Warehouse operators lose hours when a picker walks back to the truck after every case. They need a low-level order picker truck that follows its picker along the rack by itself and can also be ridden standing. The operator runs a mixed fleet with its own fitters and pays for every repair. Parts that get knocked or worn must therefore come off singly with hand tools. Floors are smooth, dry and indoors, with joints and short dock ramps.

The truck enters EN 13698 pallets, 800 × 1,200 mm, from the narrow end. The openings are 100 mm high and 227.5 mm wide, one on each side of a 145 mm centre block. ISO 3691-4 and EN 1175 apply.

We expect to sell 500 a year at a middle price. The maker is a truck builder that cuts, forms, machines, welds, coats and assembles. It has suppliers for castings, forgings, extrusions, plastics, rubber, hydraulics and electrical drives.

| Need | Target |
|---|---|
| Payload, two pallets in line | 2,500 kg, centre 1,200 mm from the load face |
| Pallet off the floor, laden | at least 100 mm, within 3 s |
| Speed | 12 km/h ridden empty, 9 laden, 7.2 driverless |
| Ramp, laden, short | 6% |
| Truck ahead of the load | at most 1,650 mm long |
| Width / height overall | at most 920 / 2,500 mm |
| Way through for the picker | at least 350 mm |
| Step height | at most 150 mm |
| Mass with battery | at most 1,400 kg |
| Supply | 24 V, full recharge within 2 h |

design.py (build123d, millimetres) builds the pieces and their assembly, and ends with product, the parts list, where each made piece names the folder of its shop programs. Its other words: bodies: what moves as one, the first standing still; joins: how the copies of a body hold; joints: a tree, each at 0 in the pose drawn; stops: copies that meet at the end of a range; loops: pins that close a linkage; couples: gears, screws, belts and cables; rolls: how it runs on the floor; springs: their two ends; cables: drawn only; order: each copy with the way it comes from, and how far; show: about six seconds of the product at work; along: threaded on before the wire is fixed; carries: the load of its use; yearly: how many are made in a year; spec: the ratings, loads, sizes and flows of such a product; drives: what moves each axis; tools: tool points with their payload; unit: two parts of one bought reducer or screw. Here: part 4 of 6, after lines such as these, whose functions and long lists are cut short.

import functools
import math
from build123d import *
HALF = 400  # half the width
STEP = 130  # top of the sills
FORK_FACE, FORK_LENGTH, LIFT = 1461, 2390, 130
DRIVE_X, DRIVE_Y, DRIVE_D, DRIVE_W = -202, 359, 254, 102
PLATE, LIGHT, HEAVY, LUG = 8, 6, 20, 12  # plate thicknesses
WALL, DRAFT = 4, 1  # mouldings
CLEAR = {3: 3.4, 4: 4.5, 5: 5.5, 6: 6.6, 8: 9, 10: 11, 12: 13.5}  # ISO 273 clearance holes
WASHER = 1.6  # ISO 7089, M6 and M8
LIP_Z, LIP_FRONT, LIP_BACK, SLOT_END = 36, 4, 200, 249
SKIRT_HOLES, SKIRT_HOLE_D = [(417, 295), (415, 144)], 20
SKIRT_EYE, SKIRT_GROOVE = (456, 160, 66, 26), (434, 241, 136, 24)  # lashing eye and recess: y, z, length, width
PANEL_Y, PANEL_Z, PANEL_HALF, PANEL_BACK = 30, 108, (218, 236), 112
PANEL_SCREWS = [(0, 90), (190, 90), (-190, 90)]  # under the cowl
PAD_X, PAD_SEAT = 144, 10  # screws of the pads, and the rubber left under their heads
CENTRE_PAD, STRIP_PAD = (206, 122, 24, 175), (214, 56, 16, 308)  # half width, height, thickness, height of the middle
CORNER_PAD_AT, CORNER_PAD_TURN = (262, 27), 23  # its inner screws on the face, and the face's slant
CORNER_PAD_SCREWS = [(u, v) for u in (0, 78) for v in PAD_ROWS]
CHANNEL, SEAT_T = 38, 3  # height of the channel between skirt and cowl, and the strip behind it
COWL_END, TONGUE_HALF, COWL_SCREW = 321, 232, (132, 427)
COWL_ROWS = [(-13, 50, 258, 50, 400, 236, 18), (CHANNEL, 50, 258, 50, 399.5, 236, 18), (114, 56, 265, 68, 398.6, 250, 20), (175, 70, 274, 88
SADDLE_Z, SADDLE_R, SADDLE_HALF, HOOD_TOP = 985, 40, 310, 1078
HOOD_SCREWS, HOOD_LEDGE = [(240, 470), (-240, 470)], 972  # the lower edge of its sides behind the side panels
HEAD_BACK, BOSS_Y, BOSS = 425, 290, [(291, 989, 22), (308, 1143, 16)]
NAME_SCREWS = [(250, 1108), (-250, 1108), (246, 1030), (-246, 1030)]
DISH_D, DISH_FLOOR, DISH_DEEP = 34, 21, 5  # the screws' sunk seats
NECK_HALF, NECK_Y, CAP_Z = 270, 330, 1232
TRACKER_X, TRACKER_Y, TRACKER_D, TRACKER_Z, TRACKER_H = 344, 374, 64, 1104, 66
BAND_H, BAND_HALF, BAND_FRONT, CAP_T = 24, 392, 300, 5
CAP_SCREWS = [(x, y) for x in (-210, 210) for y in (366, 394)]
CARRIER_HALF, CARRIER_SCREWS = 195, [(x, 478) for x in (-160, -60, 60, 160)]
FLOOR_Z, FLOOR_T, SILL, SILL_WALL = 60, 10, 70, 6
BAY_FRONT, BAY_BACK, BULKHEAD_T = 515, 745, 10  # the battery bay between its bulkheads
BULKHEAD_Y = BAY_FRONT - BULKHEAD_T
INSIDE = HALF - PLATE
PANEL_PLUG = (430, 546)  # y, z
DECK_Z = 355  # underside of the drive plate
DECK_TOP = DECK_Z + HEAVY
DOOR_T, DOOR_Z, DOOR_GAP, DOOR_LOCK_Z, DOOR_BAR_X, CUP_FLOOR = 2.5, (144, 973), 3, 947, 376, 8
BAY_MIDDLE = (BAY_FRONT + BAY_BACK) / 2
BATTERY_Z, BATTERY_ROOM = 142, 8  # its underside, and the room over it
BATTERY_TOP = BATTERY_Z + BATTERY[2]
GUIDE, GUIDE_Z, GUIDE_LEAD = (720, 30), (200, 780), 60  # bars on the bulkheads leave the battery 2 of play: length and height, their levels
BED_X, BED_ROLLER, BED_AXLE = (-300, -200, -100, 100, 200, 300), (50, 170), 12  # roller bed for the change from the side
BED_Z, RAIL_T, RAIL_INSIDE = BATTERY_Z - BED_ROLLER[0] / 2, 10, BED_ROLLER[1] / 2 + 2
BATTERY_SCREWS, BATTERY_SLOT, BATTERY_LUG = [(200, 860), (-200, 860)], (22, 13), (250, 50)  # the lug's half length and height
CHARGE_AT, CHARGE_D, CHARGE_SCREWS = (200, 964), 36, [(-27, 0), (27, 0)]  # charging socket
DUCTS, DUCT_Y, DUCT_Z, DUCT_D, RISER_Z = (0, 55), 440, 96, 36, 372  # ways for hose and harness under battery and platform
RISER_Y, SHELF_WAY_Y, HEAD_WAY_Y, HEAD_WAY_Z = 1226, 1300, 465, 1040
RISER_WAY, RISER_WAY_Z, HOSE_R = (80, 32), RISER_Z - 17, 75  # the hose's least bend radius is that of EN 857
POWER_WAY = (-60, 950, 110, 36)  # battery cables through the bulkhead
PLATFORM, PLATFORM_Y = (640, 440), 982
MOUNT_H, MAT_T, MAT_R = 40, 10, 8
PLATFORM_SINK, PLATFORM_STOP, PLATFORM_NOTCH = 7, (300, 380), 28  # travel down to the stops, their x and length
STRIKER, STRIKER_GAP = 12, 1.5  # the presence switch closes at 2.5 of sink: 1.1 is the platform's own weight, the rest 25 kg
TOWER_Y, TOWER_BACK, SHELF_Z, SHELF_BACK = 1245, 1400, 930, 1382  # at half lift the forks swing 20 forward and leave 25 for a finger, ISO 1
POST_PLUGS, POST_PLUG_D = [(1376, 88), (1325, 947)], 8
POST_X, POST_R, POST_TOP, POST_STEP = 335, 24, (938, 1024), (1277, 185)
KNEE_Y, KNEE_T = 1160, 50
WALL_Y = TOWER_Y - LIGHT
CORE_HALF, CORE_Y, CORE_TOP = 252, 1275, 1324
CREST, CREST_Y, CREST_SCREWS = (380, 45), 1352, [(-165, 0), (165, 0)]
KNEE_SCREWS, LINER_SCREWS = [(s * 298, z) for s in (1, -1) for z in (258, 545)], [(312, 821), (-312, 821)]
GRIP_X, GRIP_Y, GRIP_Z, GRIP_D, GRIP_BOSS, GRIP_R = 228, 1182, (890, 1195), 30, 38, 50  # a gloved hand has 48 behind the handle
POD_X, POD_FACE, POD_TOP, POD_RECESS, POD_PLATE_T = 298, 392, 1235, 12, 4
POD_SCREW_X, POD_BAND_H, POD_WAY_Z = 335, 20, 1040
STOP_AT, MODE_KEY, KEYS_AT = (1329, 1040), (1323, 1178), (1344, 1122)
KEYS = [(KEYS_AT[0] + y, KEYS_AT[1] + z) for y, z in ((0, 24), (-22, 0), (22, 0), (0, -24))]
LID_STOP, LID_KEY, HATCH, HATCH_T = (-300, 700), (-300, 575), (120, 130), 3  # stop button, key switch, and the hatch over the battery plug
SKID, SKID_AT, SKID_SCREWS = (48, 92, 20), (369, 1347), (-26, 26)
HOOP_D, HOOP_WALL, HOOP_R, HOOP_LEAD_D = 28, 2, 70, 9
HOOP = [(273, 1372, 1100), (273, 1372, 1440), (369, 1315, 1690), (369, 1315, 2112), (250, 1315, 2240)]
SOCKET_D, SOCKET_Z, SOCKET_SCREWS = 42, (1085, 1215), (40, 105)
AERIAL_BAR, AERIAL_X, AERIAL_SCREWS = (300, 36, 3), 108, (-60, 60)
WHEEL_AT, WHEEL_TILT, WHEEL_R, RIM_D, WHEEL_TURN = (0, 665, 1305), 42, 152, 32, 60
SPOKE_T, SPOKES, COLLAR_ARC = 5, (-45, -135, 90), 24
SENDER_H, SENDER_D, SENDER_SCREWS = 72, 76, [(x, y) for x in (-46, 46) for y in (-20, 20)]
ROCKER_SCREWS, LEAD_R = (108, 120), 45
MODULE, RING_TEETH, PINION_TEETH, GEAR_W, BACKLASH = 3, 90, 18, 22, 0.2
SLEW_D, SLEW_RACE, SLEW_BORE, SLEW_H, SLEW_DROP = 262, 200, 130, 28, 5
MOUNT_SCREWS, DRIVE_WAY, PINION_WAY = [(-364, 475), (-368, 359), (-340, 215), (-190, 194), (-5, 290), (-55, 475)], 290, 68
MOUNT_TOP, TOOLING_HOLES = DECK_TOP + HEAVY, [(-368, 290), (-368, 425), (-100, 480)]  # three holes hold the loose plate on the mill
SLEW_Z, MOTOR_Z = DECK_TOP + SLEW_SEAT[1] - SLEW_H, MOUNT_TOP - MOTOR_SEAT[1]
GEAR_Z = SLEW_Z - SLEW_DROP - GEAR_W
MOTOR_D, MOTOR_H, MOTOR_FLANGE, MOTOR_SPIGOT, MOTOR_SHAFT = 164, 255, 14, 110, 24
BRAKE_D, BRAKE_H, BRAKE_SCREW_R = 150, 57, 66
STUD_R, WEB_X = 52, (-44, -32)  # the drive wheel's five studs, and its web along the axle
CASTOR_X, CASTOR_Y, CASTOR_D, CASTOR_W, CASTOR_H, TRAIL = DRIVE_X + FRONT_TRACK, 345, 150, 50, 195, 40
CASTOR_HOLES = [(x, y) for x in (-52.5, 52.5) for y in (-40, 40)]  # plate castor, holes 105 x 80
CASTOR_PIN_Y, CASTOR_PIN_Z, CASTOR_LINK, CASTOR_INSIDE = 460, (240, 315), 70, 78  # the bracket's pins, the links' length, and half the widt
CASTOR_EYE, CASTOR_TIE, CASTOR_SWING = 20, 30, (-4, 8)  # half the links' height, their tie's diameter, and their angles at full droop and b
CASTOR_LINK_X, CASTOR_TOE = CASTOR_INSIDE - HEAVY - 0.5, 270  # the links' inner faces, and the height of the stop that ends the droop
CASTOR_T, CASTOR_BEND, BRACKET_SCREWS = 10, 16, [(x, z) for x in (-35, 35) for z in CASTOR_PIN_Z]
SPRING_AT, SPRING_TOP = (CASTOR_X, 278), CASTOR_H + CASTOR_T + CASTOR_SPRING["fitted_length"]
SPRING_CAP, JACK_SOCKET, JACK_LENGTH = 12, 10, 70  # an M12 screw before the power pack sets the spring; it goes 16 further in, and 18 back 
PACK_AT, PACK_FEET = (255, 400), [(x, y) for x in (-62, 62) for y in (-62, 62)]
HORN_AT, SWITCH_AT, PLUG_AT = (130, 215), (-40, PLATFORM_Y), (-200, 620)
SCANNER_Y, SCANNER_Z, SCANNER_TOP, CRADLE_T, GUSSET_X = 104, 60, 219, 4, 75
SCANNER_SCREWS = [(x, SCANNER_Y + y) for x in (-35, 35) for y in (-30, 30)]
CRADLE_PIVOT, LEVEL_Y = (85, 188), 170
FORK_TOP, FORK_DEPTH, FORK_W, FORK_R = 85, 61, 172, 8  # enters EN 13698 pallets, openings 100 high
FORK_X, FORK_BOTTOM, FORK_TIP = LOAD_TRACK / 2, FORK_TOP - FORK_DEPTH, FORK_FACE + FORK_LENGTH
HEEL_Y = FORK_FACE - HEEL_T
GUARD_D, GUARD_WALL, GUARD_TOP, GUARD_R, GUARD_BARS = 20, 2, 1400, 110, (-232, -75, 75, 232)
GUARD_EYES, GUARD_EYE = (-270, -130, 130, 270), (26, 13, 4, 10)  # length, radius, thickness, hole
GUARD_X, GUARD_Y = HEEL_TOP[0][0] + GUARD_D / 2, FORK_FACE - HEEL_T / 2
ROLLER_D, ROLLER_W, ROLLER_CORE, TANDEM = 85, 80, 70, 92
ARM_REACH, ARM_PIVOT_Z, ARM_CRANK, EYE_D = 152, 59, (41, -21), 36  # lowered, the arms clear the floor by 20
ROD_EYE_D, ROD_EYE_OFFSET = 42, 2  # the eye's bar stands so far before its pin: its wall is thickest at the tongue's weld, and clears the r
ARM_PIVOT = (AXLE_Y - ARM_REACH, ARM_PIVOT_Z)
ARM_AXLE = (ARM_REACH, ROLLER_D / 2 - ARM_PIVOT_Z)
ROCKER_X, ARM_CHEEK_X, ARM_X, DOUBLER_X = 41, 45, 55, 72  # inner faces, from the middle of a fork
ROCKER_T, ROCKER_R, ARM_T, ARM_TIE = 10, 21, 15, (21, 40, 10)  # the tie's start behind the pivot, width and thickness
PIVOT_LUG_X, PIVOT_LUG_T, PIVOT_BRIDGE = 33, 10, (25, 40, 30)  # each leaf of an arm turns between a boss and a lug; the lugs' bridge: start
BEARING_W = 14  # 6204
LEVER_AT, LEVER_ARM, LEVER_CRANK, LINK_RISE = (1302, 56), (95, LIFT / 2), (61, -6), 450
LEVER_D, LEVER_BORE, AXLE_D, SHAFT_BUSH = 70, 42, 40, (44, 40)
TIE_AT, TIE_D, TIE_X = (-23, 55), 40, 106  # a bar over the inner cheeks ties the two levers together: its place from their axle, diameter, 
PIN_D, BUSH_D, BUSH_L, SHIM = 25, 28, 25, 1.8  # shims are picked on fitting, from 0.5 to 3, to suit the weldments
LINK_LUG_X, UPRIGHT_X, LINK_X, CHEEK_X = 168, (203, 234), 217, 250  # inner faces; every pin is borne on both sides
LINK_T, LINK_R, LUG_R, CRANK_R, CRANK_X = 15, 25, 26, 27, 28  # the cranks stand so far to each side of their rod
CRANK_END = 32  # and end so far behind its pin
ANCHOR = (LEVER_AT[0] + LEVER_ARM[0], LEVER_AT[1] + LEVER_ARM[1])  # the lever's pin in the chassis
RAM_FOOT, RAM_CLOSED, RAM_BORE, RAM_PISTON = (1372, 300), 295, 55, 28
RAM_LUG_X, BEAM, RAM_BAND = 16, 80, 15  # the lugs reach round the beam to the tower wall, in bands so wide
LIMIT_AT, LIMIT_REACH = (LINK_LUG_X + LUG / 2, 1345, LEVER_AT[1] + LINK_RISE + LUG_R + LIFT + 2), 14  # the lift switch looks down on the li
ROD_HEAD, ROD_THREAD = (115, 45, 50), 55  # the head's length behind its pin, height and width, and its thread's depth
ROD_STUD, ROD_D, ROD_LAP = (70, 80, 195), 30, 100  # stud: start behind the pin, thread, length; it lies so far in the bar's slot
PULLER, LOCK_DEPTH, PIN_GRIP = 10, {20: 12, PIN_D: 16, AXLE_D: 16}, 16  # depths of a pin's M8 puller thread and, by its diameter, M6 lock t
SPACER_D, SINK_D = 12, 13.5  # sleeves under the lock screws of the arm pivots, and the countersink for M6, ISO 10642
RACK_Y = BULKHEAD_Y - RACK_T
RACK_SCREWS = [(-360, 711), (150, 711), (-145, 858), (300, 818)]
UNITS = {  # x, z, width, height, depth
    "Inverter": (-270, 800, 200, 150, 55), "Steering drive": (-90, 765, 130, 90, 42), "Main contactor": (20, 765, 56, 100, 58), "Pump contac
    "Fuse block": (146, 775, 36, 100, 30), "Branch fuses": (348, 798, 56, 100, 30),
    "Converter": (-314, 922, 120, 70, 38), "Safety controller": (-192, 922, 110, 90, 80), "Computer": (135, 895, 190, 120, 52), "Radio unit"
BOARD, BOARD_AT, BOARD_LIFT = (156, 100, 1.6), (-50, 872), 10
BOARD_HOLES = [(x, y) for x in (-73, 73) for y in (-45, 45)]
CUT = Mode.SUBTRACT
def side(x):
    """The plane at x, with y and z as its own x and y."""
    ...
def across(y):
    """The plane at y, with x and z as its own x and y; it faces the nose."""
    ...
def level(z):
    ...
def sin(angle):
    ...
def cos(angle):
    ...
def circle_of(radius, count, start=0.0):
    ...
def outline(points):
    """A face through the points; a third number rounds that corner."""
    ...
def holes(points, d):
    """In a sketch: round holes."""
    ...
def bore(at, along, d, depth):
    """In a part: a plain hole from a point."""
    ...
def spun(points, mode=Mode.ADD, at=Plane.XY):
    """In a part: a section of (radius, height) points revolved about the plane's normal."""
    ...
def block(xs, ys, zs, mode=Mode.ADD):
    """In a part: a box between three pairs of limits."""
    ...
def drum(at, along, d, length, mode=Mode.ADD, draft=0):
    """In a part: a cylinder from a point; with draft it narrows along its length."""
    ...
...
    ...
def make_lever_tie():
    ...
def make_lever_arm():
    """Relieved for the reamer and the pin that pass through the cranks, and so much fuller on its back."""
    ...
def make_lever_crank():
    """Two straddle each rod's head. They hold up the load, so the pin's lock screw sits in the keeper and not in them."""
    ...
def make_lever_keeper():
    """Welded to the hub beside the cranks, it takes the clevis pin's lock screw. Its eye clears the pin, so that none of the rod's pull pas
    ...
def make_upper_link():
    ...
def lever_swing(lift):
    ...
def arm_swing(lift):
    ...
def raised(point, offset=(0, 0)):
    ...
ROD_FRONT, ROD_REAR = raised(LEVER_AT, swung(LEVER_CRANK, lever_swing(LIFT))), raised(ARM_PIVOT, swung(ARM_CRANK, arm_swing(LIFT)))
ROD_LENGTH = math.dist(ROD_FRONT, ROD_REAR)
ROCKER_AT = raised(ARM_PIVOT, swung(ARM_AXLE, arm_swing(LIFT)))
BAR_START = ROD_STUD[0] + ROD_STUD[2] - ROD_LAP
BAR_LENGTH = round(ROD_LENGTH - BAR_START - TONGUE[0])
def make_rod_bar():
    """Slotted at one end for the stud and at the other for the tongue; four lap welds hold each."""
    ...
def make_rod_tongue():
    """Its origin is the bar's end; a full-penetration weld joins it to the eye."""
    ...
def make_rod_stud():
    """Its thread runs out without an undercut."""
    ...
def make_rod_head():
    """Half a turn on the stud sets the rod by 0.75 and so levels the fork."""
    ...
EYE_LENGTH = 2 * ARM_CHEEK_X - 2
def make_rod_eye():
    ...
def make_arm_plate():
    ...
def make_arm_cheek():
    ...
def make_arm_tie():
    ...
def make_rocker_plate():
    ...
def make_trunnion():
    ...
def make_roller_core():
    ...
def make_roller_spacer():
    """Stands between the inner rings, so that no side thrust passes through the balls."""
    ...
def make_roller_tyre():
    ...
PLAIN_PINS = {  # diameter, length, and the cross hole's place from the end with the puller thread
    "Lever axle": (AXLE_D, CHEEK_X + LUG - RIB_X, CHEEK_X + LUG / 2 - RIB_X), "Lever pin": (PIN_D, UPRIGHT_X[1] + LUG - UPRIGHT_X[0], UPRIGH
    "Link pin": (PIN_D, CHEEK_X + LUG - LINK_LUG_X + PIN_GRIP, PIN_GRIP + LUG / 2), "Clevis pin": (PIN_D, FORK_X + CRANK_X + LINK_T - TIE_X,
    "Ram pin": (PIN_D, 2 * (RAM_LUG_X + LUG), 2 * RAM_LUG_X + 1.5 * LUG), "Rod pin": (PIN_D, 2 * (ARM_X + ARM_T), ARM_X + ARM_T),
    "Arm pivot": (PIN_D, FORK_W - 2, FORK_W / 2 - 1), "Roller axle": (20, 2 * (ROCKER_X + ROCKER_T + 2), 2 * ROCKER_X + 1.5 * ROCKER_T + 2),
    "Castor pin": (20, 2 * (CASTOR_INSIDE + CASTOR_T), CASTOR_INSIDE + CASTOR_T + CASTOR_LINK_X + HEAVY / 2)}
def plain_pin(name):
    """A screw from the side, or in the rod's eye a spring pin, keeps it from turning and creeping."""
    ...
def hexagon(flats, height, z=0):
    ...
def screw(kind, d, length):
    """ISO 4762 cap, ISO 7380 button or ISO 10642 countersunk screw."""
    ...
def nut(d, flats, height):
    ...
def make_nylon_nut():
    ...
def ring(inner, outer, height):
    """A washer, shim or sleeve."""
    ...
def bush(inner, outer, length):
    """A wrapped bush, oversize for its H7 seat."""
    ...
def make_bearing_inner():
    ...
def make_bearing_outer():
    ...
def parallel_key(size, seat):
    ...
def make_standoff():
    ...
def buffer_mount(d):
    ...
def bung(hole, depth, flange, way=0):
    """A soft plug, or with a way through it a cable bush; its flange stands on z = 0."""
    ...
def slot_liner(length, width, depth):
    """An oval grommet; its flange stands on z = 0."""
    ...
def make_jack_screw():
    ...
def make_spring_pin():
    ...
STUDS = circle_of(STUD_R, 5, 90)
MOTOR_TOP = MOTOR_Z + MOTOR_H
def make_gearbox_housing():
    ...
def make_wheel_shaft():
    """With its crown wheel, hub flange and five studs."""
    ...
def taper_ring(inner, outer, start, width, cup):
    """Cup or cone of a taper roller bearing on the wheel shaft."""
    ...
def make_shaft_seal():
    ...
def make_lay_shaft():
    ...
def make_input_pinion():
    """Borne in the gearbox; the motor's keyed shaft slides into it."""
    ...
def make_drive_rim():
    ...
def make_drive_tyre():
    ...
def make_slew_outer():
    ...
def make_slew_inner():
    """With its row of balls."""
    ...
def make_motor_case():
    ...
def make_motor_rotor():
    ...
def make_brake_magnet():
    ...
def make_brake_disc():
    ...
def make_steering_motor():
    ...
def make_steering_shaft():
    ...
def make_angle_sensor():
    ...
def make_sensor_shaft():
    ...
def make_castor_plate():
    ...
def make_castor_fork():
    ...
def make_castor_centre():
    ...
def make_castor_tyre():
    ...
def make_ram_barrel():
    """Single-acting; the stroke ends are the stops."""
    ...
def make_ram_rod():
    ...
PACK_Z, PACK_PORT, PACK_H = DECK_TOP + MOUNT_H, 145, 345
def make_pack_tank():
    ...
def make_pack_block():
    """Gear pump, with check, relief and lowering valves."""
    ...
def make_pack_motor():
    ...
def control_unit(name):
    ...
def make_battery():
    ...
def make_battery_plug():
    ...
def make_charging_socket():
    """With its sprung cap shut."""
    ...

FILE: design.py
def make_bed_roller():
    with BuildPart() as roller:
        add(Pos(0, 0, -BED_ROLLER[1] / 2) * ring(BED_AXLE + 0.1, *BED_ROLLER))
    return roller.part


def make_bed_axle():
    with BuildPart() as axle:
        Cylinder(BED_AXLE / 2, 2 * (RAIL_INSIDE + RAIL_T))
    return axle.part


def make_scanner_body():
    with BuildPart() as body:
        with BuildSketch(level(SCANNER_Z + 52)):
            RectangleRounded(104, 106, 14)
        extrude(amount=SCANNER_TOP - SCANNER_Z - 52)
        drum((28, 50, 170), AFT, 16, 16)
        for x, y in SCANNER_SCREWS:
            bore((x, y - SCANNER_Y, SCANNER_TOP), DOWN, 6, 10)
    return body.part


def make_scanner_window():
    with BuildPart() as window:
        spun([(0, SCANNER_Z), (49, SCANNER_Z, 2), (49, SCANNER_Z + 8), (40, SCANNER_Z + 52), (0, SCANNER_Z + 52)])
    return window.part


def make_tracker_body():
    with BuildPart() as body:
        drum((0, 0, 0), UP, TRACKER_D - 2, TRACKER_H)
        for x in (-18, 18):
            bore((x, 0, 0), UP, 6, 10)
    return body.part

def make_tracker_hood():
    with BuildPart() as hood:
        spun([(0, TRACKER_H), (TRACKER_D / 2, TRACKER_H), (TRACKER_D / 2, CAP_Z - TRACKER_Z - 2, 4), (0, CAP_Z - TRACKER_Z - 2)])
    return hood.part


def make_stop_body():
    with BuildPart() as body:
        spun([(0, -38), (10, -38), (10, -14), (11, -14), (11, 0), (17, 0), (17, 12, 2), (0, 12)])  # 22 mm panel hole, IEC 60947-5-1
    return body.part


def make_stop_head():
    with BuildPart() as head:
        spun([(0, 12), (10, 12), (10, 19), (20, 20, 1), (20, 32, 9), (0, 34)])
    return head.part


def key_switch(d):
    with BuildPart() as key:
        spun([(0, -22), (d / 2, -22), (d / 2, 0), (d / 2 + 3, 0), (d / 2 + 2, 4, 1), (0, 5)])
    return key.part


def case(w, d, h, radius):
    with BuildPart() as box:
        with BuildSketch():
            RectangleRounded(w, d, radius)
        extrude(amount=h)
    return box.part


def make_horn():
    with BuildPart() as horn:
        block((-14, 14), (-34, 14), (0, 4))
        block((-14, 14), (-34, -30), (0, 50))
        spun([(0, 0), (22, 0), (24, 12), (42, 14), (42, 22), (14, 30), (0, 30)], at=Plane((0, -33, 52), z_dir=FORE))
        bore((0, 0, 0), UP, CLEAR[8], 4)
    return horn.part


def make_presence_switch():
    with BuildPart() as switch:
        with BuildSketch():
            RectangleRounded(30, 68, 5)
            holes(SWITCH_HOLES, CLEAR[6])
        extrude(amount=4)
        block((-15, 15), (-17, 17), (4, 25))
        drum((0, 0, 0), UP, 10, MOUNT_H + PLATE - STRIKER - STRIKER_GAP)
    return switch.part


def make_limit_switch():
    with BuildPart() as switch:
        drum((0, 0, 0), DOWN, 12, 50)
        add(hexagon(17, 4, -LIMIT_REACH - LIGHT - 4))
    return switch.part


def make_sender_case():
    """Hand-wheel sensor with centring spring and end stops."""
    with BuildPart() as sender:
        with BuildSketch():
            RectangleRounded(108, 56, 8)
            holes(SENDER_SCREWS, CLEAR[6])
        extrude(amount=LIGHT)
        drum((0, 0, 0), UP, SENDER_D, SENDER_H - 11)
        bore((0, 0, 0), UP, 24.1, SENDER_H)
        add(sector(32.2, 2 * WHEEL_TURN + 30, 23.9, 12.2), mode=CUT)
    return sender.part


def sector(radius, angle, z, height):
    section = Plane.XZ.rotated((0, 0, -angle / 2)) * outline([(0, z), (radius, z), (radius, z + height), (0, z + height)])
    return Solid.revolve(section, angle, Axis.Z)


def make_sender_shaft():
    with BuildPart() as shaft:
        spun([(0, 4), (12, 4), (12, SENDER_H - 10.5), (25, SENDER_H - 10.5), (25, SENDER_H), (0, SENDER_H)])
        add(sector(32, 30, 24, 12))
        bore((0, 0, 0), UP, 12, SENDER_H)
        for x, y in circle_of(18, 3, 90):
            bore((x, y, SENDER_H), DOWN, 6, 10.5)
    return shaft.part


def make_rocker_case():
    """Travel switch at the finger tips."""
    with BuildPart() as rocker:
        block((ROCKER_SCREWS[0] - 6, ROCKER_SCREWS[1] + 6), (-16, 16), (-26, -SPOKE_T / 2))
        add(prism(across(36), [(104, -24), (172, -24, 6), (178, -50, 8), (160, -80, 12), (104, -72, 8)], 72))
        for x in ROCKER_SCREWS:
            bore((x, 0, -SPOKE_T / 2), DOWN, 5, 10)
    return rocker.part


def make_rocker_paddle():
    with BuildPart() as paddle:
        add(prism(across(28), [(168, -30), (186, -27, 3), (189, -44, 3), (170, -45)], 56))
        add(make_rocker_case(), mode=CUT)
    return paddle.part


def set_screw(length):
    with BuildPart() as body:
        spun([(0, -length), (3, -length), (4, 1 - length), (4, 0), (0, 0)])
        add(hexagon(4, 3, -3), mode=CUT)
    return body.part


# ================================================================ places
def at(point, way=UP, x=None):
    """A piece's origin at the point, with its z along the way."""
    return Plane(point, x_dir=x, z_dir=way).location


def left_right(x, thick):
    """A flat plate on each side of the truck, its inner face at x."""
    return [side(x).location, side(-x - thick).location]


def outward(x, y, z):
    return [at((s * x, y, z), (s, 0, 0), AFT) for s in SIDES]


def inward(x, y, z):
    return [at((s * x, y, z), (-s, 0, 0), AFT) for s in SIDES]


def on_top(points, z):
    return [Pos(x, y, z) for x, y in points]


def on_front(points, y):
    return [across(y).location * Pos(x, z) for x, z in points]


def turned(y):
    """A piece on the left, and the same piece turned round onto the right."""
    return [Pos(), Pos(0, 2 * y) * Rot(0, 0, 180)]


def about_x(x, point, angle=0):
    return Pos(x, *point) * Rot(angle, 0, 0)


def across_each(places, seats):
    return [place * seat for place in places for seat in seats]


RAISE, FLIP = Pos(0, 0, LIFT), Rot(180, 0, 0)
DRIVE, CASTOR = Pos(DRIVE_AT), Pos(CASTOR_X, CASTOR_Y)
STEER, SENSOR = (Pos(*p, GEAR_Z) * Rot(0, 0, 180 / PINION_TEETH) for p in (STEER_AT, SENSOR_AT))
WHEEL_AXIS = (0, sin(WHEEL_TILT), cos(WHEEL_TILT))
WHEEL = at(WHEEL_AT, WHEEL_AXIS, LEFT)
SENDER, BOWL, SPOKE_TOP = WHEEL * Pos(0, 0, -SPOKE_T / 2 - SENDER_H), WHEEL * Pos(0, 0, -SPOKE_T / 2) * Rot(0, 180, 0), WHEEL * Pos(0, 0, SPOKE_T / 2)
HANDS = [WHEEL * Rot(0, 0, angle) for angle in SPOKES[:2]]
CORNERS = [CORNER_PAD_PLANE.location, at((-CORNER_PAD_AT[0], CORNER_PAD_AT[1], CENTRE_PAD[3]), (-sin(CORNER_PAD_TURN), -cos(CORNER_PAD_TURN), 0), (-cos(CORNER_PAD_TURN), sin(CORNER_PAD_TURN), 0))]
ROOFS = [place * POD_ROOF for place in turned(POD_MIDDLE)]
POD_KEYS_X, UNDER_ROOF = POD_FACE - POD_RECESS, Pos(0, 0, -WALL - POD_PLATE_T) * FLIP
STOPS = [*outward(POD_KEYS_X, *STOP_AT), Pos(*LID_STOP, HOOD_TOP)]
MODE_KEYS, SIDE_KEYS = outward(POD_KEYS_X, *MODE_KEY), [place for key in KEYS for place in outward(POD_KEYS_X, *key)]
TRACKERS = [Pos(s * TRACKER_X, TRACKER_Y, TRACKER_Z) for s in SIDES]
SKIDS = [Pos(s * SKID_AT[0], SKID_AT[1], FLOOR_Z) for s in SIDES]
SOCKETS = [Pos(s * HOOP[0][0], HOOP[0][1], SOCKET_Z[0]) for s in SIDES]
AERIAL_AT = Pos(0, *HOOP[-1][1:])
AERIAL_Z = HOOP[-1][2] - HOOP_D / 2 - AERIAL_BAR[2]
BED = [at((x, BAY_MIDDLE, BED_Z), AFT) for x in BED_X]
CHARGER = at((CHARGE_AT[0], BAY_BACK + PLATE, CHARGE_AT[1]), AFT, LEFT)
BATTERY_SEATS = [at((x, BAY_BACK + PLATE, z), AFT) for x, z in BATTERY_SCREWS]
BOARD_POSTS = on_front(around(BOARD_AT, BOARD_HOLES), RACK_Y)
PACK = Pos(*PACK_AT, PACK_Z)
COWL_SEATS, COVER_SEATS = on_front([(s * COWL_SCREW[0], COWL_SCREW[1]) for s in SIDES], COWL_ROWS[0][1]), on_front(KNEE_SCREWS + LINER_SCREWS, WALL_Y - WALL)
ON_WASHER = Pos(0, 0, WASHER)
HEAD_WAYS = [Pos(0, HEAD_WAY_Y, SADDLE_Z - WALL + LIGHT), at((0, HEAD_BACK + LIGHT, HEAD_WAY_Z), AFT)]
DUCT_WAYS = [*on_top([(x, DUCT_Y) for x in DUCTS], DECK_TOP), *on_front([(x, DUCT_Z) for x in DUCTS], BULKHEAD_Y), *[at((x, BAY_BACK + PLATE, DUCT_Z), AFT) for x in DUCTS], at((DUCTS[1], SHELF_WAY_Y, SHELF_Z - PLATE), DOWN)]
SPRING = Pos(SPRING_AT)
CASTOR_LINKS = [Pos(CASTOR_X, CASTOR_PIN_Y - CASTOR_LINK / 2, z) * Rot(0, turn, 0) * place for z, turn in zip(CASTOR_PIN_Z, (180, 0)) for place in left_right(CASTOR_LINK_X, HEAVY)[:: -1 if turn else 1]]
CASTOR_PINS = [(CASTOR_X, y, z) for y in (CARRIER_PIN_Y, CASTOR_PIN_Y) for z in CASTOR_PIN_Z]
GUIDES = [*[at((-GUIDE[0] / 2, BAY_FRONT, z), LEFT, DOWN) for z in GUIDE_Z], at((-GUIDE[0] / 2, BAY_BACK, GUIDE_Z[0]), LEFT, UP)]
GRIPS = [at((0, GRIP_Y, 0), (0, -s, 0), (s, 0, 0)) for s in SIDES]

LEVER_PIN, LINK_PIN, LINK_ANCHOR = raised(LEVER_AT), raised(LEVER_AT, (0, LINK_RISE)), (ANCHOR[0], ANCHOR[1] + LINK_RISE)
LEVER, LINK = (about_x(0, point, -lever_swing(LIFT)) for point in (LEVER_PIN, LINK_PIN))
LEVER_ARMS, LINKS = ([place * seat for seat in left_right(LINK_X, LINK_T)] for place in (LEVER, LINK))
HUBS = [LEVER * Pos(s * FORK_X, 0) for s in SIDES]
CRANKS = across_each(HUBS, left_right(CRANK_X, LINK_T))
FORKS = [Pos(s * FORK_X, 0, LIFT) for s in SIDES]
ROD_SLOPE = math.degrees(math.atan2(ROD_REAR[1] - ROD_FRONT[1], ROD_REAR[0] - ROD_FRONT[0]))
RODS = [about_x(s * FORK_X, ROD_FRONT, ROD_SLOPE) for s in SIDES]
ROD_EYES = [rod * Pos(0, ROD_LENGTH) for rod in RODS]
ARMS = [about_x(s * FORK_X, raised(ARM_PIVOT), -arm_swing(LIFT)) for s in SIDES]
ARM_PLATES, PIVOTS = across_each(ARMS, left_right(ARM_X, ARM_T)), [Pos(s * FORK_X, *raised(ARM_PIVOT)) for s in SIDES]
ROCKERS = [about_x(s * FORK_X, ROCKER_AT) for s in SIDES]
ROLLER_AXLES = [(s * FORK_X, ROCKER_AT[0] + y, ROCKER_AT[1]) for s in SIDES for y in (-TANDEM / 2, TANDEM / 2)]
ROLLERS = [at(point, LEFT, AFT) for point in ROLLER_AXLES]


def ends(length, deep):
    """Seats sunk so deep in both ends of a sleeve."""
    return [Pos(0, 0, length / 2 - deep), Pos(0, 0, -length / 2)]


def through(name, middles, across_way=UP):
    """Pins that go in from the right and lie centred on these points."""
    length = PLAIN_PINS[name][1]
    return [at((x - length / 2, y, z), LEFT, across_way) for x, y, z in middles]


def mirrored_pins(x, point, way, across_way):
    """A pin on each side that starts at x and runs outward (1) or inward (-1)."""
    return [at((s * x, *point), (s * way, 0, 0), across_way) for s in SIDES]


PIN_PLACES = {
    "Lever axle": mirrored_pins(CHEEK_X + LUG, LEVER_PIN, -1, (0, -1, -1)), "Link pin": mirrored_pins(LINK_LUG_X - PIN_GRIP, LINK_PIN, 1, FORE),
    "Lever pin": mirrored_pins(UPRIGHT_X[1] + LUG, ANCHOR, -1, DOWN) + mirrored_pins(UPRIGHT_X[1] + LUG, LINK_ANCHOR, -1, UP),
    "Clevis pin": across_each([LEVER], mirrored_pins(FORK_X + CRANK_X + LINK_T, LEVER_CRANK, -1, AFT)),
    "Ram pin": through("Ram pin", [(0, *RAM_FOOT)], AFT) + through("Ram pin", [(0, *raised(RAM_HEAD))], FORE), "Rod pin": across_each(ROD_EYES, through("Rod pin", [(0, 0, 0)])),
    "Arm pivot": through("Arm pivot", [(s * FORK_X, *raised(ARM_PIVOT)) for s in SIDES]),
    "Roller axle": [place for point, way in zip(ROLLER_AXLES, 2 * (FORE, AFT)) for place in through("Roller axle", [point], way)],
    "Castor pin": [place for point, way in zip(CASTOR_PINS, (FORE, FORE, DOWN, UP)) for place in through("Castor pin", [point], way)]}
LOCK_PLACES = {name: across_each(PIN_PLACES[name], [at((seat, 0, PLAIN_PINS[name][2]), LEFT)])
               for name, seat in (("Lever axle", AXLE_SEAT), ("Lever pin", LUG_R), ("Link pin", LUG_R), ("Clevis pin", CRANK_END), ("Ram pin", LUG_R),
                                  ("Arm pivot", FORK_TOP - ARM_PIVOT_Z), ("Roller axle", ROCKER_R), ("Castor pin", CASTOR_EYE))}
PIVOT_SPACER = FORK_TOP - LIGHT - ARM_PIVOT_Z - PIN_D / 2


def pins(name):
    return each(PIN_PLACES[name], plain_pin(name))


def locks(name, length=25, kind="cap"):
    return each(LOCK_PLACES[name], screw(kind, 6, length))


def spacers(name, wall, length):
    return each(across_each(LOCK_PLACES[name], [FLIP * Pos(0, 0, wall)]), ring(CLEAR[6], SPACER_D, length))


def each(places, piece):
    return [place * piece for place in places]


def unit(name):
    return across(RACK_Y).location * Pos(UNITS[name][:2]) * control_unit(name)


if __name__ == "__main__":
    assembly = Compound(children=[
        # chassis
        Pos(0, 0, FLOOR_Z) * make_floor(),  # Floor-1
        *each(on_front([(s * (HALF - SILL / 2), STEP - SILL / 2) for s in SIDES], POST_STEP[0]), make_sill()),  # Sill
        across(BAY_FRONT).location * make_front_bulkhead(),  # Front bulkhead-1
        across(BAY_BACK + PLATE).location * make_rear_bulkhead(),  # Rear bulkhead-1
        *each([across(BAY_MIDDLE + y).location for y in (-RAIL_INSIDE, RAIL_INSIDE + RAIL_T)], make_battery_rail()),  # Battery rail
        Pos(-BATTERY_LUG[0] - 20, BAY_BACK - PLATE / 2, BATTERY_SCREWS[0][1] - BATTERY_LUG[1] / 2) * make_battery_stop(),  # Battery stop-1
        *each(GUIDES, make_battery_guide()),  # Battery guide
        *each(across_each(left_right(PLATFORM_STOP[0], PLATE), [Pos(PLATFORM_Y, FLOOR_Z + FLOOR_T)]), make_platform_stop()),  # Platform stop
        Pos(0, 0, DECK_Z) * make_drive_plate(),  # Drive plate-1
        *each(left_right(GUSSET_X, PLATE), make_nose_gusset()),  # Nose gusset
        Pos(0, LEVEL_Y, LEVEL_Z) * make_level_bar(),  # Level bar-1
        Pos(0, 0, LIP_Z) * make_lip(),  # Lip-1
        Pos() * make_skirt_left(),  # Left skirt-1
        Pos() * make_skirt_right(),  # Right skirt-1
        *each(across_each(left_right(INSIDE, SEAT_T), [Pos(SKIRT_GROOVE[:2])]), make_groove_floor()),  # Groove floor
        Pos() * make_cowl_seat_left(),  # Left cowl seat-1
        Pos() * make_cowl_seat_right(),  # Right cowl seat-1
        Pos() * make_cowl_buffer(),  # Left cowl buffer-1
        Pos() * mirrored(make_cowl_buffer()),  # Right cowl buffer-1
        *each(left_right(INSIDE, PLATE), make_side_panel()),  # Side panel
        *each(left_right(INSIDE, PLATE), make_filler()),  # Filler plate
        Pos(0, 0, SADDLE_Z - WALL - PLATE) * make_top_plate(),  # Top plate-1
        *each(left_right(DOOR_BAR_X - LUG, LUG), make_door_bar()),  # Door bar
        Pos() * make_bridge(),  # Bridge-1
        across(TOWER_Y).location * make_tower_wall(),  # Tower wall-1
        *each([place for x in UPRIGHT_X for place in left_right(x, LUG)], make_upright()),  # Upright
        Pos(LIMIT_AT) * Pos(0, 0, LIMIT_REACH) * Rot(0, 0, 180) * make_switch_lug(),  # Switch lug-1
        at((-UPRIGHT_X[0], TOWER_Y + BEAM / 2, RAM_FOOT[1]), LEFT, AFT) * make_beam(),  # Beam-1
        *each(across_each(left_right(RAM_LUG_X, LUG), [Pos(RAM_FOOT)]), make_ram_lug()),  # Ram lug
        Pos() * make_post_left(),  # Left post-1
        Pos() * make_post_right(),  # Right post-1
        *each(left_right(HALF - KNEE_T, KNEE_T), make_knee()),  # Knee
        *each(left_right(HALF - KNEE_T, LUG), make_post_web()),  # Post web
        *each(on_front([(s * (HALF - (SILL + LIGHT) / 2), FLOOR_Z + PLATE) for s in SIDES], SILL_END[1]), make_sill_end()),  # Sill end
        *each([skid * Pos(0, 0, PLATE / 2) * Rot(0, turn, 0) for skid, turn in zip(SKIDS, (0, 180))], make_foot_plate()),  # Foot plate
        Pos(0, 0, SHELF_Z - PLATE) * make_shelf(),  # Shelf-1
        Pos() * make_core(),  # Core-1
        Pos(0, 0, CORE_TOP) * make_core_lid(),  # Core lid-1
        Pos(0, CREST_Y, CORE_TOP + LIGHT) * make_crest(),  # Crest-1
        *each(on_top(around((0, CREST_Y), CREST_SCREWS), CORE_TOP + 2 * LIGHT), screw("button", 8, 16)),  # Crest screw
        *each(SOCKETS, make_hoop_socket()),  # Hoop socket
        *each(across_each(turned(POD_MIDDLE), [Pos(0, POD_MIDDLE)]), make_pod_plate()),  # Pod plate
        *each([front.offset(-WALL - LIGHT).location for front in POD_FRONTS], make_pod_lug()),  # Pod lug
        *each([place for y, z in SKIRT_HOLES for place in outward(HALF, y, z)], bung(SKIRT_HOLE_D, PLATE, 24)),  # Hole plug
        *each([place for y, z in POST_PLUGS for place in outward(HALF, y, z)], bung(POST_PLUG_D, LIGHT, 12)),  # Post plug
        *each(outward(HALF, *PANEL_PLUG), bung(POST_PLUG_D, LIGHT, 12)),  # Panel plug
        *each([*inward(CORE_HALF - LIGHT, POD_MIDDLE, POD_WAY_Z), *outward(POD_X, POD_MIDDLE, POD_WAY_Z), at((0, COLUMN_Y, HOOD_TOP - WALL - PLATE), DOWN), *HEAD_WAYS], bung(24, PLATE, 30, 20)),  # Large bush
        *each(DUCT_WAYS, bung(DUCT_D, BULKHEAD_T, 42, 30)),  # Duct bush
        at((POWER_WAY[0], BAY_FRONT, POWER_WAY[1]), AFT, LEFT) * slot_liner(*POWER_WAY[2:], BULKHEAD_T),  # Power liner-1
        *each([at((x, WALL_Y, RISER_WAY_Z), FORE, UP) for x in DUCTS], slot_liner(*RISER_WAY, LIGHT)),  # Riser liner
        at((0, HOOP[-1][1] + HOOP_D / 2, HOOP[-1][2]), AFT) * bung(HOOP_LEAD_D, 3, 12, 5),  # Hoop bush-1
        at((0, TRACKER_Y, CAP_Z - LIGHT), DOWN) * bung(12, 5, 16, 8),  # Small bush-1
        SPOKE_TOP * bung(16, SPOKE_T, 20, 12),  # Wheel bush-1
        *each(across_each(SKIDS, [FLIP]), make_skid()),  # Skid
        *each(across_each(SKIDS, [FLIP * Pos(0, y, SKID[2]) for y in SKID_SCREWS]), screw("sunk", 8, 30)),  # Skid screw
        # drive and steering
        Pos(0, 0, DECK_TOP) * make_mounting_plate(),  # Mounting plate-1
        *each(on_top(MOUNT_SCREWS, MOUNT_TOP), screw("cap", 12, 40)),  # Mounting screw
        DRIVE * Pos(0, 0, SLEW_Z) * make_slew_outer(),  # Slewing outer ring-1
        DRIVE * Pos(0, 0, GEAR_Z + GEAR_W) * make_slew_inner(),  # Slewing inner ring-1
        *each(on_top(around(DRIVE_AT, SLEW_HOLES), MOUNT_TOP), screw("cap", 10, 45)),  # Slewing screw
        DRIVE * Pos(0, 0, GEAR_Z) * make_ring_gear(),  # Ring gear-1
        *each(on_top(around(DRIVE_AT, RING_HOLES), GEAR_Z + GEAR_W + SLEW_H - 11), screw("cap", 10, 55)),  # Ring screw
        DRIVE * make_gearbox_housing(),  # Gearbox housing-1
        DRIVE * make_input_pinion(),  # Input pinion-1
        DRIVE * make_lay_shaft(),  # Lay shaft-1
        DRIVE * make_wheel_shaft(),  # Wheel shaft-1
        DRIVE * taper_ring(35, 72, -6, 18, True),  # Large cup-1
        DRIVE * taper_ring(35, 72, -6, 18, False),  # Large cone-1
        DRIVE * taper_ring(25, 52, 108, 16, True),  # Small cup-1
        DRIVE * taper_ring(25, 52, 108, 16, False),  # Small cone-1
        DRIVE * make_shaft_seal(),  # Shaft seal-1
        DRIVE * make_drive_rim(),  # Drive rim-1
        DRIVE * make_drive_tyre(),  # Drive tyre-1
        *each([DRIVE * at((WEB_X[0], y, DRIVE_D / 2 + z), RIGHT) for y, z in STUDS], nut(14, 21, 12.8)),  # Wheel nut
        DRIVE * Pos(0, 0, MOTOR_Z) * make_motor_case(),  # Traction stator-1
        DRIVE * Pos(0, 0, MOTOR_Z) * make_motor_rotor(),  # Traction rotor-1
        *each(on_top(around(DRIVE_AT, MOTOR_HOLES), MOTOR_Z + MOTOR_FLANGE), screw("cap", 10, 30)),  # Motor screw
        DRIVE * Pos(0, 0, MOTOR_TOP) * make_brake_disc(),  # Brake disc-1
        DRIVE * Pos(0, 0, MOTOR_TOP) * make_brake_magnet(),  # Brake magnet-1
        *each(on_top(around(DRIVE_AT, BRAKE_HOLES), MOTOR_TOP + BRAKE_H), screw("cap", 8, 70)),  # Brake screw
        Pos(*STEER_AT, MOUNT_TOP) * make_steering_motor(),  # Steering motor-1
        STEER * make_steering_shaft(),  # Steering shaft-1
        STEER * parallel_key(6, 6.5),  # Pinion key-1
        STEER * make_pinion(),  # Pinion-1
        STEER * FLIP * ring(8.4, 24, 2),  # Pinion washer-1
        STEER * FLIP * Pos(0, 0, 2) * screw("cap", 8, 20),  # Pinion screw-1
        *each(on_top(around(STEER_AT, STEER_HOLES), MOUNT_TOP + 10), screw("cap", 8, 25)),  # Steering screw
        Pos(*SENSOR_AT, MOUNT_TOP) * make_angle_sensor(),  # Angle sensor-1
        SENSOR * make_sensor_shaft(),  # Sensor shaft-1
        SENSOR * parallel_key(3, 3.2),  # Sensor key-1
        SENSOR * make_sensor_gear(),  # Sensor gear-1
        SENSOR * FLIP * ring(4.3, 15, 1),  # Sensor washer-1
        SENSOR * FLIP * Pos(0, 0, 1) * screw("cap", 4, 12),  # Sensor gear screw-1
        *each(on_top(around(SENSOR_AT, SENSOR_HOLES), MOUNT_TOP + 5), screw("cap", 6, 20)),  # Sensor screw
        # castor
        Pos(CASTOR_X, 0) * make_castor_bracket(),  # Castor bracket-1
        *each([at((CASTOR_X + x, BAY_FRONT, z), AFT) for x, z in BRACKET_SCREWS], screw("button", 10, 25)),  # Bracket screw
        Pos(CASTOR_X, 0) * make_castor_carrier(),  # Castor carrier-1
        *each(CASTOR_LINKS, make_castor_link()),  # Castor link
        *each([at((CASTOR_X - CASTOR_LINK_X, CASTOR_PIN_Y - CASTOR_LINK / 2, z), LEFT) for z in CASTOR_PIN_Z], make_castor_tie()),  # Castor tie
        *each(across_each([Pos(pin) for pin in CASTOR_PINS], left_right(CASTOR_INSIDE, CASTOR_T)), bush(20, 23, CASTOR_T)),  # Castor bush
        *pins("Castor pin"),  # Castor pin
        *locks("Castor pin", 20),  # Castor pin screw
        SPRING * Pos(0, 0, CASTOR_H + CASTOR_T) * make_spring_seat(),  # Spring seat-1
        SPRING * Pos(0, 0, CASTOR_H + CASTOR_T) * make_castor_spring(),  # Castor spring-1

        SPRING * Pos(0, 0, SPRING_TOP) * make_spring_cap(),  # Spring cap-1
        SPRING * Pos(0, 0, SPRING_TOP + SPRING_CAP - JACK_SOCKET + JACK_LENGTH) * make_jack_screw(),  # Jack screw-1
        SPRING * Pos(0, 0, DECK_TOP) * nut(12, 18, 6),  # Jack nut-1
        CASTOR * make_castor_plate(),  # Castor plate-1
        CASTOR * make_castor_fork(),  # Castor fork-1
        CASTOR * make_castor_centre(),  # Castor wheel-1
        CASTOR * make_castor_tyre(),  # Castor tyre-1
        *each(across_each([CASTOR], on_top(CASTOR_HOLES, CASTOR_H + CASTOR_T)), screw("cap", 10, 35)),  # Castor screw
        *each([CASTOR * Pos(x, y, CASTOR_H - PLATE) * FLIP for x, y in CASTOR_HOLES], make_nylon_nut()),  # Castor nut
        # fork frame
        RAISE * across(FORK_FACE).location * make_heel_wall(),  # Heel wall-1
        *each(FORKS, make_blade()),  # Blade
        *each(across_each(FORKS, left_right(DOUBLER_X, PLATE)), make_doubler()),  # Doubler
        *each(across_each(PIVOTS, left_right(DOUBLER_X, PLATE + LIGHT)), make_pivot_boss()),  # Pivot boss
        *each(across_each(PIVOTS, left_right(PIVOT_LUG_X, PIVOT_LUG_T)), make_pivot_lug()),  # Pivot lug
        *each(across_each(FORKS, [at((-DOUBLER_X, ARM_PIVOT[0] - PIVOT_BRIDGE[0] - PIVOT_BRIDGE[1] / 2, FORK_TOP - LIGHT - PIVOT_BRIDGE[2] / 2), LEFT, AFT)]), make_pivot_bridge()),  # Pivot bridge
        *each(across_each(FORKS, [Pos(0, BLADE_END, FORK_TOP - LIGHT)]), make_tip_plate()),  # Tip plate
        *each(across_each(FORKS, [Pos(0, BLADE_END)]), make_tip_rim()),  # Tip rim
        *each(across_each([RAISE], left_right(CHEEK_X, LUG)), make_cheek()),  # Cheek
        *each(across_each([RAISE], left_right(LINK_LUG_X, LUG)), make_link_lug()),  # Link lug
        *each(across_each([RAISE], left_right(RIB_X, LUG)), make_heel_rib()),  # Heel rib
        *each([RAISE * at((-RIB_X, HEEL_Y - HEEL_BAR_W / 2, z + LUG / 2), LEFT, AFT) for z in HEEL_BARS], make_heel_bar()),  # Heel bar
        *each(across_each([RAISE], left_right(RAM_LUG_X, LUG)), make_heel_lug()),  # Heel lug
        RAISE * Pos(0, GUARD_Y) * make_guard(),  # Guard-1
        *each([RAISE * at((s * GUARD_X, GUARD_Y, FORK_TOP), DOWN) for s in SIDES], bung(GUARD_D - 2 * GUARD_WALL, 10, GUARD_D)),  # Guard plug
        *each([RAISE * side(x - LIGHT / 2).location for x in GUARD_BARS[::3]], make_guard_bar()),  # Guard bar
        *each([RAISE * side(x - LIGHT / 2).location for x in GUARD_BARS[1:3]], make_inner_guard_bar()),  # Inner guard bar
        *each([RAISE * at((x, GUARD_Y + GUARD_EYE[2] / 2, GUARD_TOP - GUARD_EYE[0]), FORE, DOWN) for x in GUARD_EYES], make_guard_eye()),  # Guard eye
        # lift linkage
        *each(across_each(HUBS, [side(-HUB_LENGTH / 2).location]), make_lever_hub()),  # Lever hub
        *each(across_each([LEVER], left_right(TIE_X, LINK_T)), make_lever_web()),  # Lever web
        LEVER * at((-TIE_X, *TIE_AT), LEFT) * make_lever_tie(),  # Lever tie-1
        *each(LEVER_ARMS, make_lever_arm()),  # Lever arm
        *each(CRANKS, make_lever_crank()),  # Lever crank
        *each(across_each([LEVER], left_right(TIE_X, LUG)), make_lever_keeper()),  # Lever keeper
        *each(across_each(HUBS, left_right(HUB_LENGTH / 2 - SHAFT_BUSH[1], SHAFT_BUSH[1])), bush(AXLE_D, *SHAFT_BUSH)),  # Shaft bush
        *each(across_each(LEVER_ARMS, [Pos(LEVER_ARM)]), bush(PIN_D, BUSH_D, LINK_T)),  # Lever bush
        *each(LINKS, make_upper_link()),  # Upper link
        *each(across_each(LINKS, [Pos(), Pos(LEVER_ARM)]), bush(PIN_D, BUSH_D, LINK_T)),  # Link bush
        *pins("Lever axle"),  # Lever axle
        *locks("Lever axle"),  # Lever axle screw
        *each(inward(CHEEK_X, *LEVER_PIN) + outward(RIB_X + LUG, *LEVER_PIN), ring(AXLE_D, 50, SHIM)),  # Axle shim
        *pins("Lever pin"),  # Lever pin
        *locks("Lever pin"),  # Lever pin screw
        *each([place for pin in (ANCHOR, LINK_ANCHOR) for place in outward(UPRIGHT_X[0] + LUG, *pin) + inward(UPRIGHT_X[1], *pin)], ring(PIN_D, 35, SHIM)),  # Lever shim
        *pins("Link pin"),  # Link pin
        *locks("Link pin"),  # Link pin screw
        *each(across_each(RODS, [side(-ROD_HEAD[2] / 2).location * Rot(0, 0, 180)]), make_rod_head()),  # Rod head
        *each(across_each(RODS, left_right(0, BUSH_L)), bush(PIN_D, BUSH_D, BUSH_L)),  # Rod bush
        *pins("Clevis pin"),  # Clevis pin
        *locks("Clevis pin", 30),  # Clevis pin screw
        *each(across_each(RODS, [at((0, ROD_HEAD[0], 0), AFT, LEFT)]), nut(ROD_D, 46, 15)),  # Lock nut
        *each(across_each(RODS, [at((0, BAR_START + ROD_LAP, 0), FORE)]), make_rod_stud()),  # Rod stud
        *each(across_each(RODS, [at((0, BAR_START, 0), AFT, LEFT)]), make_rod_bar()),  # Rod bar
        *each(across_each(RODS, [Pos(0, BAR_START + BAR_LENGTH)]), make_rod_tongue()),  # Rod tongue
        *each(across_each(ROD_EYES, [at((-EYE_LENGTH / 2, -ROD_EYE_OFFSET, 0), LEFT, UP)]), make_rod_eye()),  # Rod eye
        *pins("Rod pin"),  # Rod pin
        *each(ROD_EYES, make_spring_pin()),  # Spring pin
        *each(ARM_PLATES, make_arm_plate()),  # Arm plate
        *each(across_each(ARMS, left_right(ARM_CHEEK_X, ARM_X - ARM_CHEEK_X)), make_arm_cheek()),  # Arm cheek
        *each(across_each(ARMS, [at((-ARM_CHEEK_X, ARM_TIE[0] + ARM_TIE[1] / 2, (EYE_D - ARM_TIE[2]) / 2), LEFT, AFT)]), make_arm_tie()),  # Arm tie
        *each(across_each(across_each(ARMS, left_right(ARM_CHEEK_X, BUSH_L)), [Pos(), Pos(ARM_CRANK)]), bush(PIN_D, BUSH_D, BUSH_L)),  # Arm bush
        *each(across_each(ARM_PLATES, [Pos(ARM_AXLE)]), bush(20, 23, ARM_T)),  # Rocker bush
        *pins("Arm pivot"),  # Arm pivot
        *spacers("Arm pivot", LIGHT, PIVOT_SPACER),  # Pivot spacer
        *locks("Arm pivot", kind="sunk"),  # Arm pivot screw
        *each(across_each(PIVOTS, inward(DOUBLER_X, 0, 0)), ring(PIN_D, 35, SHIM)),  # Arm shim
        *each(across_each(ROCKERS, left_right(ROCKER_X, ROCKER_T)), make_rocker_plate()),  # Rocker plate
        *each(across_each(ROCKERS, outward(ROCKER_X, 0, 0)), make_trunnion()),  # Trunnion
        *each(ROLLERS, make_roller_core()),  # Roller core
        *each(ROLLERS, make_roller_tyre()),  # Roller tyre
        *each(across_each(ROLLERS, ends(ROLLER_W, BEARING_W)), make_bearing_outer()),  # Bearing outer
        *each(across_each(ROLLERS, ends(ROLLER_W, BEARING_W)), make_bearing_inner()),  # Bearing inner
        *each(across_each(ROLLERS, ends(2 * ROCKER_X, 1)), ring(20, 28, 1)),  # Roller shim
        *each(across_each(ROLLERS, [Pos(0, 0, BEARING_W - ROLLER_W / 2)]), make_roller_spacer()),  # Roller spacer
        *pins("Roller axle"),  # Roller axle
        *locks("Roller axle", 20),  # Roller axle screw
        # hydraulics
        Pos(0, *RAM_FOOT) * make_ram_barrel(),  # Cylinder barrel-1
        Pos(0, *RAM_FOOT) * make_ram_rod(),  # Cylinder rod-1
        *pins("Ram pin"),  # Ram pin
        *locks("Ram pin"),  # Ram pin screw
        *each(on_top(around(PACK_AT, PACK_FEET), DECK_TOP), buffer_mount(40)),  # Pack mount
        PACK * make_pack_tank(),  # Oil tank-1
        PACK * make_pack_block(),  # Pump block-1
        PACK * make_pack_motor(),  # Pump motor-1
        *each(across_each([PACK], on_top(PACK_FEET, LIGHT)), screw("cap", 8, 16)),  # Pack screw
        at(LIMIT_AT, DOWN) * make_limit_switch(),  # Lift switch-1
        # controls and supply
        across(BULKHEAD_Y).location * make_rack(),  # Rack-1
        *each(on_front(RACK_SCREWS, RACK_Y), screw("cap", 8, 20)),  # Rack screw
        unit("Inverter"),  # Inverter-1
        unit("Steering drive"),  # Steering drive-1
        unit("Main contactor"),  # Main contactor-1
        unit("Pump contactor"),  # Pump contactor-1
        unit("Fuse block"),  # Fuse block-1
        unit("Branch fuses"),  # Branch fuses-1
        unit("Converter"),  # Converter-1
        unit("Safety controller"),  # Safety controller-1
        unit("Computer"),  # Computer-1
        unit("Radio unit"),  # Radio unit-1
        *each(on_front([p for points in UNIT_SCREWS.values() for p in points], RACK_Y - 4), screw("cap", 5, 12)),  # Unit screw
        *each(BOARD_POSTS, make_standoff()),  # Standoff
        across(RACK_Y - BOARD_LIFT).location * Pos(BOARD_AT) * make_board(),  # Interface board-1
        *each(across_each(BOARD_POSTS, [Pos(0, 0, BOARD_LIFT + BOARD[2])]), screw("cap", 3, 6)),  # Board screw
        Pos(*HORN_AT, DECK_TOP) * make_horn(),  # Horn-1
        Pos(*HORN_AT, DECK_TOP + 4) * screw("cap", 8, 16),  # Horn screw-1
        Pos(0, BAY_MIDDLE, BATTERY_Z) * make_battery(),  # Battery-1
        Pos(*PLUG_AT, BATTERY_TOP) * make_battery_plug(),  # Battery plug-1
        *each(BED, make_bed_roller()),  # Bed roller
        *each(BED, make_bed_axle()),  # Bed axle
        *each(BATTERY_SEATS, ring(10.5, 30, 2.5)),  # Battery washer
        *each(across_each(BATTERY_SEATS, [Pos(0, 0, 2.5)]), screw("button", 10, 25)),  # Battery screw
        CHARGER * make_charging_socket(),  # Charging socket-1
        *each(across_each([CHARGER], on_top(CHARGE_SCREWS, 4)), screw("button", 5, 12)),  # Socket screw
        # nose
        Pos() * make_cradle(),  # Cradle-1
        *each(outward(GUSSET_X + PLATE, *CRADLE_PIVOT), screw("cap", 8, 20)),  # Cradle screw
        *each(inward(GUSSET_X - 0.2 - CRADLE_T, *CRADLE_PIVOT), nut(8, 14, 6.5)),  # Cradle nut
        Pos(0, SCANNER_Y) * make_scanner_body(),  # Scanner-1
        Pos(0, SCANNER_Y) * make_scanner_window(),  # Scanner window-1
        *each(on_top(SCANNER_SCREWS, SCANNER_TOP + CRADLE_T), screw("cap", 6, 12)),  # Scanner screw
        Pos(0, LEVEL_Y, SCANNER_TOP + CRADLE_T) * make_level_spring(),  # Level spring-1
        Pos(0, LEVEL_Y, LEVEL_Z + PLATE) * screw("cap", 6, 60),  # Level screw-1
        Pos(0, LEVEL_Y, SCANNER_TOP) * FLIP * nut(6, 11, 5),  # Level nut-1
        Pos() * make_nose_panel(),  # Nose panel-1
        *each([Pos(s * COWL_SCREW[0], 0) for s in SIDES], make_cowl_bracket()),  # Cowl bracket
        *each(on_top(PANEL_SCREWS, DECK_TOP + PLATE), screw("cap", 10, 25)),  # Panel screw
        across(PANEL_Y).location * Pos(0, CENTRE_PAD[3]) * make_centre_pad(),  # Centre pad-1
        across(PANEL_Y).location * Pos(0, STRIP_PAD[3]) * make_strip_pad(),  # Strip pad-1
        *each(on_front(NOSE_PAD_SCREWS[:4], PANEL_Y - PAD_SEAT), screw("button", 8, 20)),  # Pad screw
        *each(on_front(NOSE_PAD_SCREWS[4:], PANEL_Y - PAD_SEAT + 4), screw("button", 8, 16)),  # Strip screw
        *each(CORNERS, make_corner_pad()),  # Corner pad
        *each(across_each(CORNERS, on_top(CORNER_PAD_SCREWS, -PAD_SEAT)), screw("button", 8, 25)),  # Corner screw
        Pos() * make_cowl(),  # Cowl-1
        *each(COWL_SEATS, ring(6.4, 12, WASHER)),  # Cowl washer
        *each(across_each(COWL_SEATS, [ON_WASHER]), screw("button", 6, 12)),  # Cowl screw
        # hood and tracking head
        Pos() * make_hood(),  # Hood-1
        Pos() * make_badge(),  # Badge panel-1
        *each(on_top(HOOD_SCREWS, SADDLE_Z), ring(8.4, 16, WASHER)),  # Hood washer
        *each(on_top(HOOD_SCREWS, SADDLE_Z + WASHER), screw("button", 8, 16)),  # Hood screw
        Pos() * make_head_carrier(),  # Head carrier-1
        *each(on_front(NAME_SCREWS, HEAD_BACK), make_head_post()),  # Head post
        *each(across_each(TRACKERS, [Pos(0, 0, -LIGHT)]), make_tracker_shelf()),  # Tracker shelf
        *each(on_top(CARRIER_SCREWS, SADDLE_Z - WALL + LIGHT), screw("cap", 8, 16)),  # Carrier screw
        *each(TRACKERS, make_tracker_body()),  # Tracking laser
        *each(TRACKERS, make_tracker_hood()),  # Tracker hood
        *each(across_each(TRACKERS, [FLIP * Pos(x, 0, LIGHT) for x in (-18, 18)]), screw("button", 6, 12)),  # Tracker screw
        Pos() * make_head_housing(),  # Head housing-1
        Pos() * make_name_plate(),  # Name plate-1
        *each(on_front(NAME_SCREWS, BOSS_Y + DISH_DEEP), ring(8.4, 16, WASHER)),  # Name plate washer
        *each(on_front(NAME_SCREWS, BOSS_Y + DISH_DEEP - WASHER), screw("button", 8, 16)),  # Name plate screw
        Pos(0, 0, CAP_Z) * make_light_band(),  # Light band-1
        Pos(0, BAND_FRONT + 36, CAP_Z + WALL) * case(660, 12, 4, 2),  # Head lamp-1
        Pos(0, 0, CAP_Z + BAND_H) * make_head_cap(),  # Head cap-1
        *each(on_top(CAP_SCREWS, CAP_Z + BAND_H + CAP_T), screw("button", 6, 35)),  # Cap screw
        # battery bay and cockpit
        *each(across_each(turned(BAY_MIDDLE), [Pos(HALF, BAY_MIDDLE)]), make_door()),  # Door
        *each(outward(DOOR_BAR_X, BAY_MIDDLE, DOOR_LOCK_Z), make_door_cup()),  # Door cup
        *each(outward(DOOR_BAR_X + CUP_FLOOR, BAY_MIDDLE, DOOR_LOCK_Z), screw("cap", 8, 20)),  # Door screw
        *each(across_each(turned(BAY_MIDDLE), [Pos(HALF, BAY_MIDDLE)]), make_door_hook()),  # Door hook
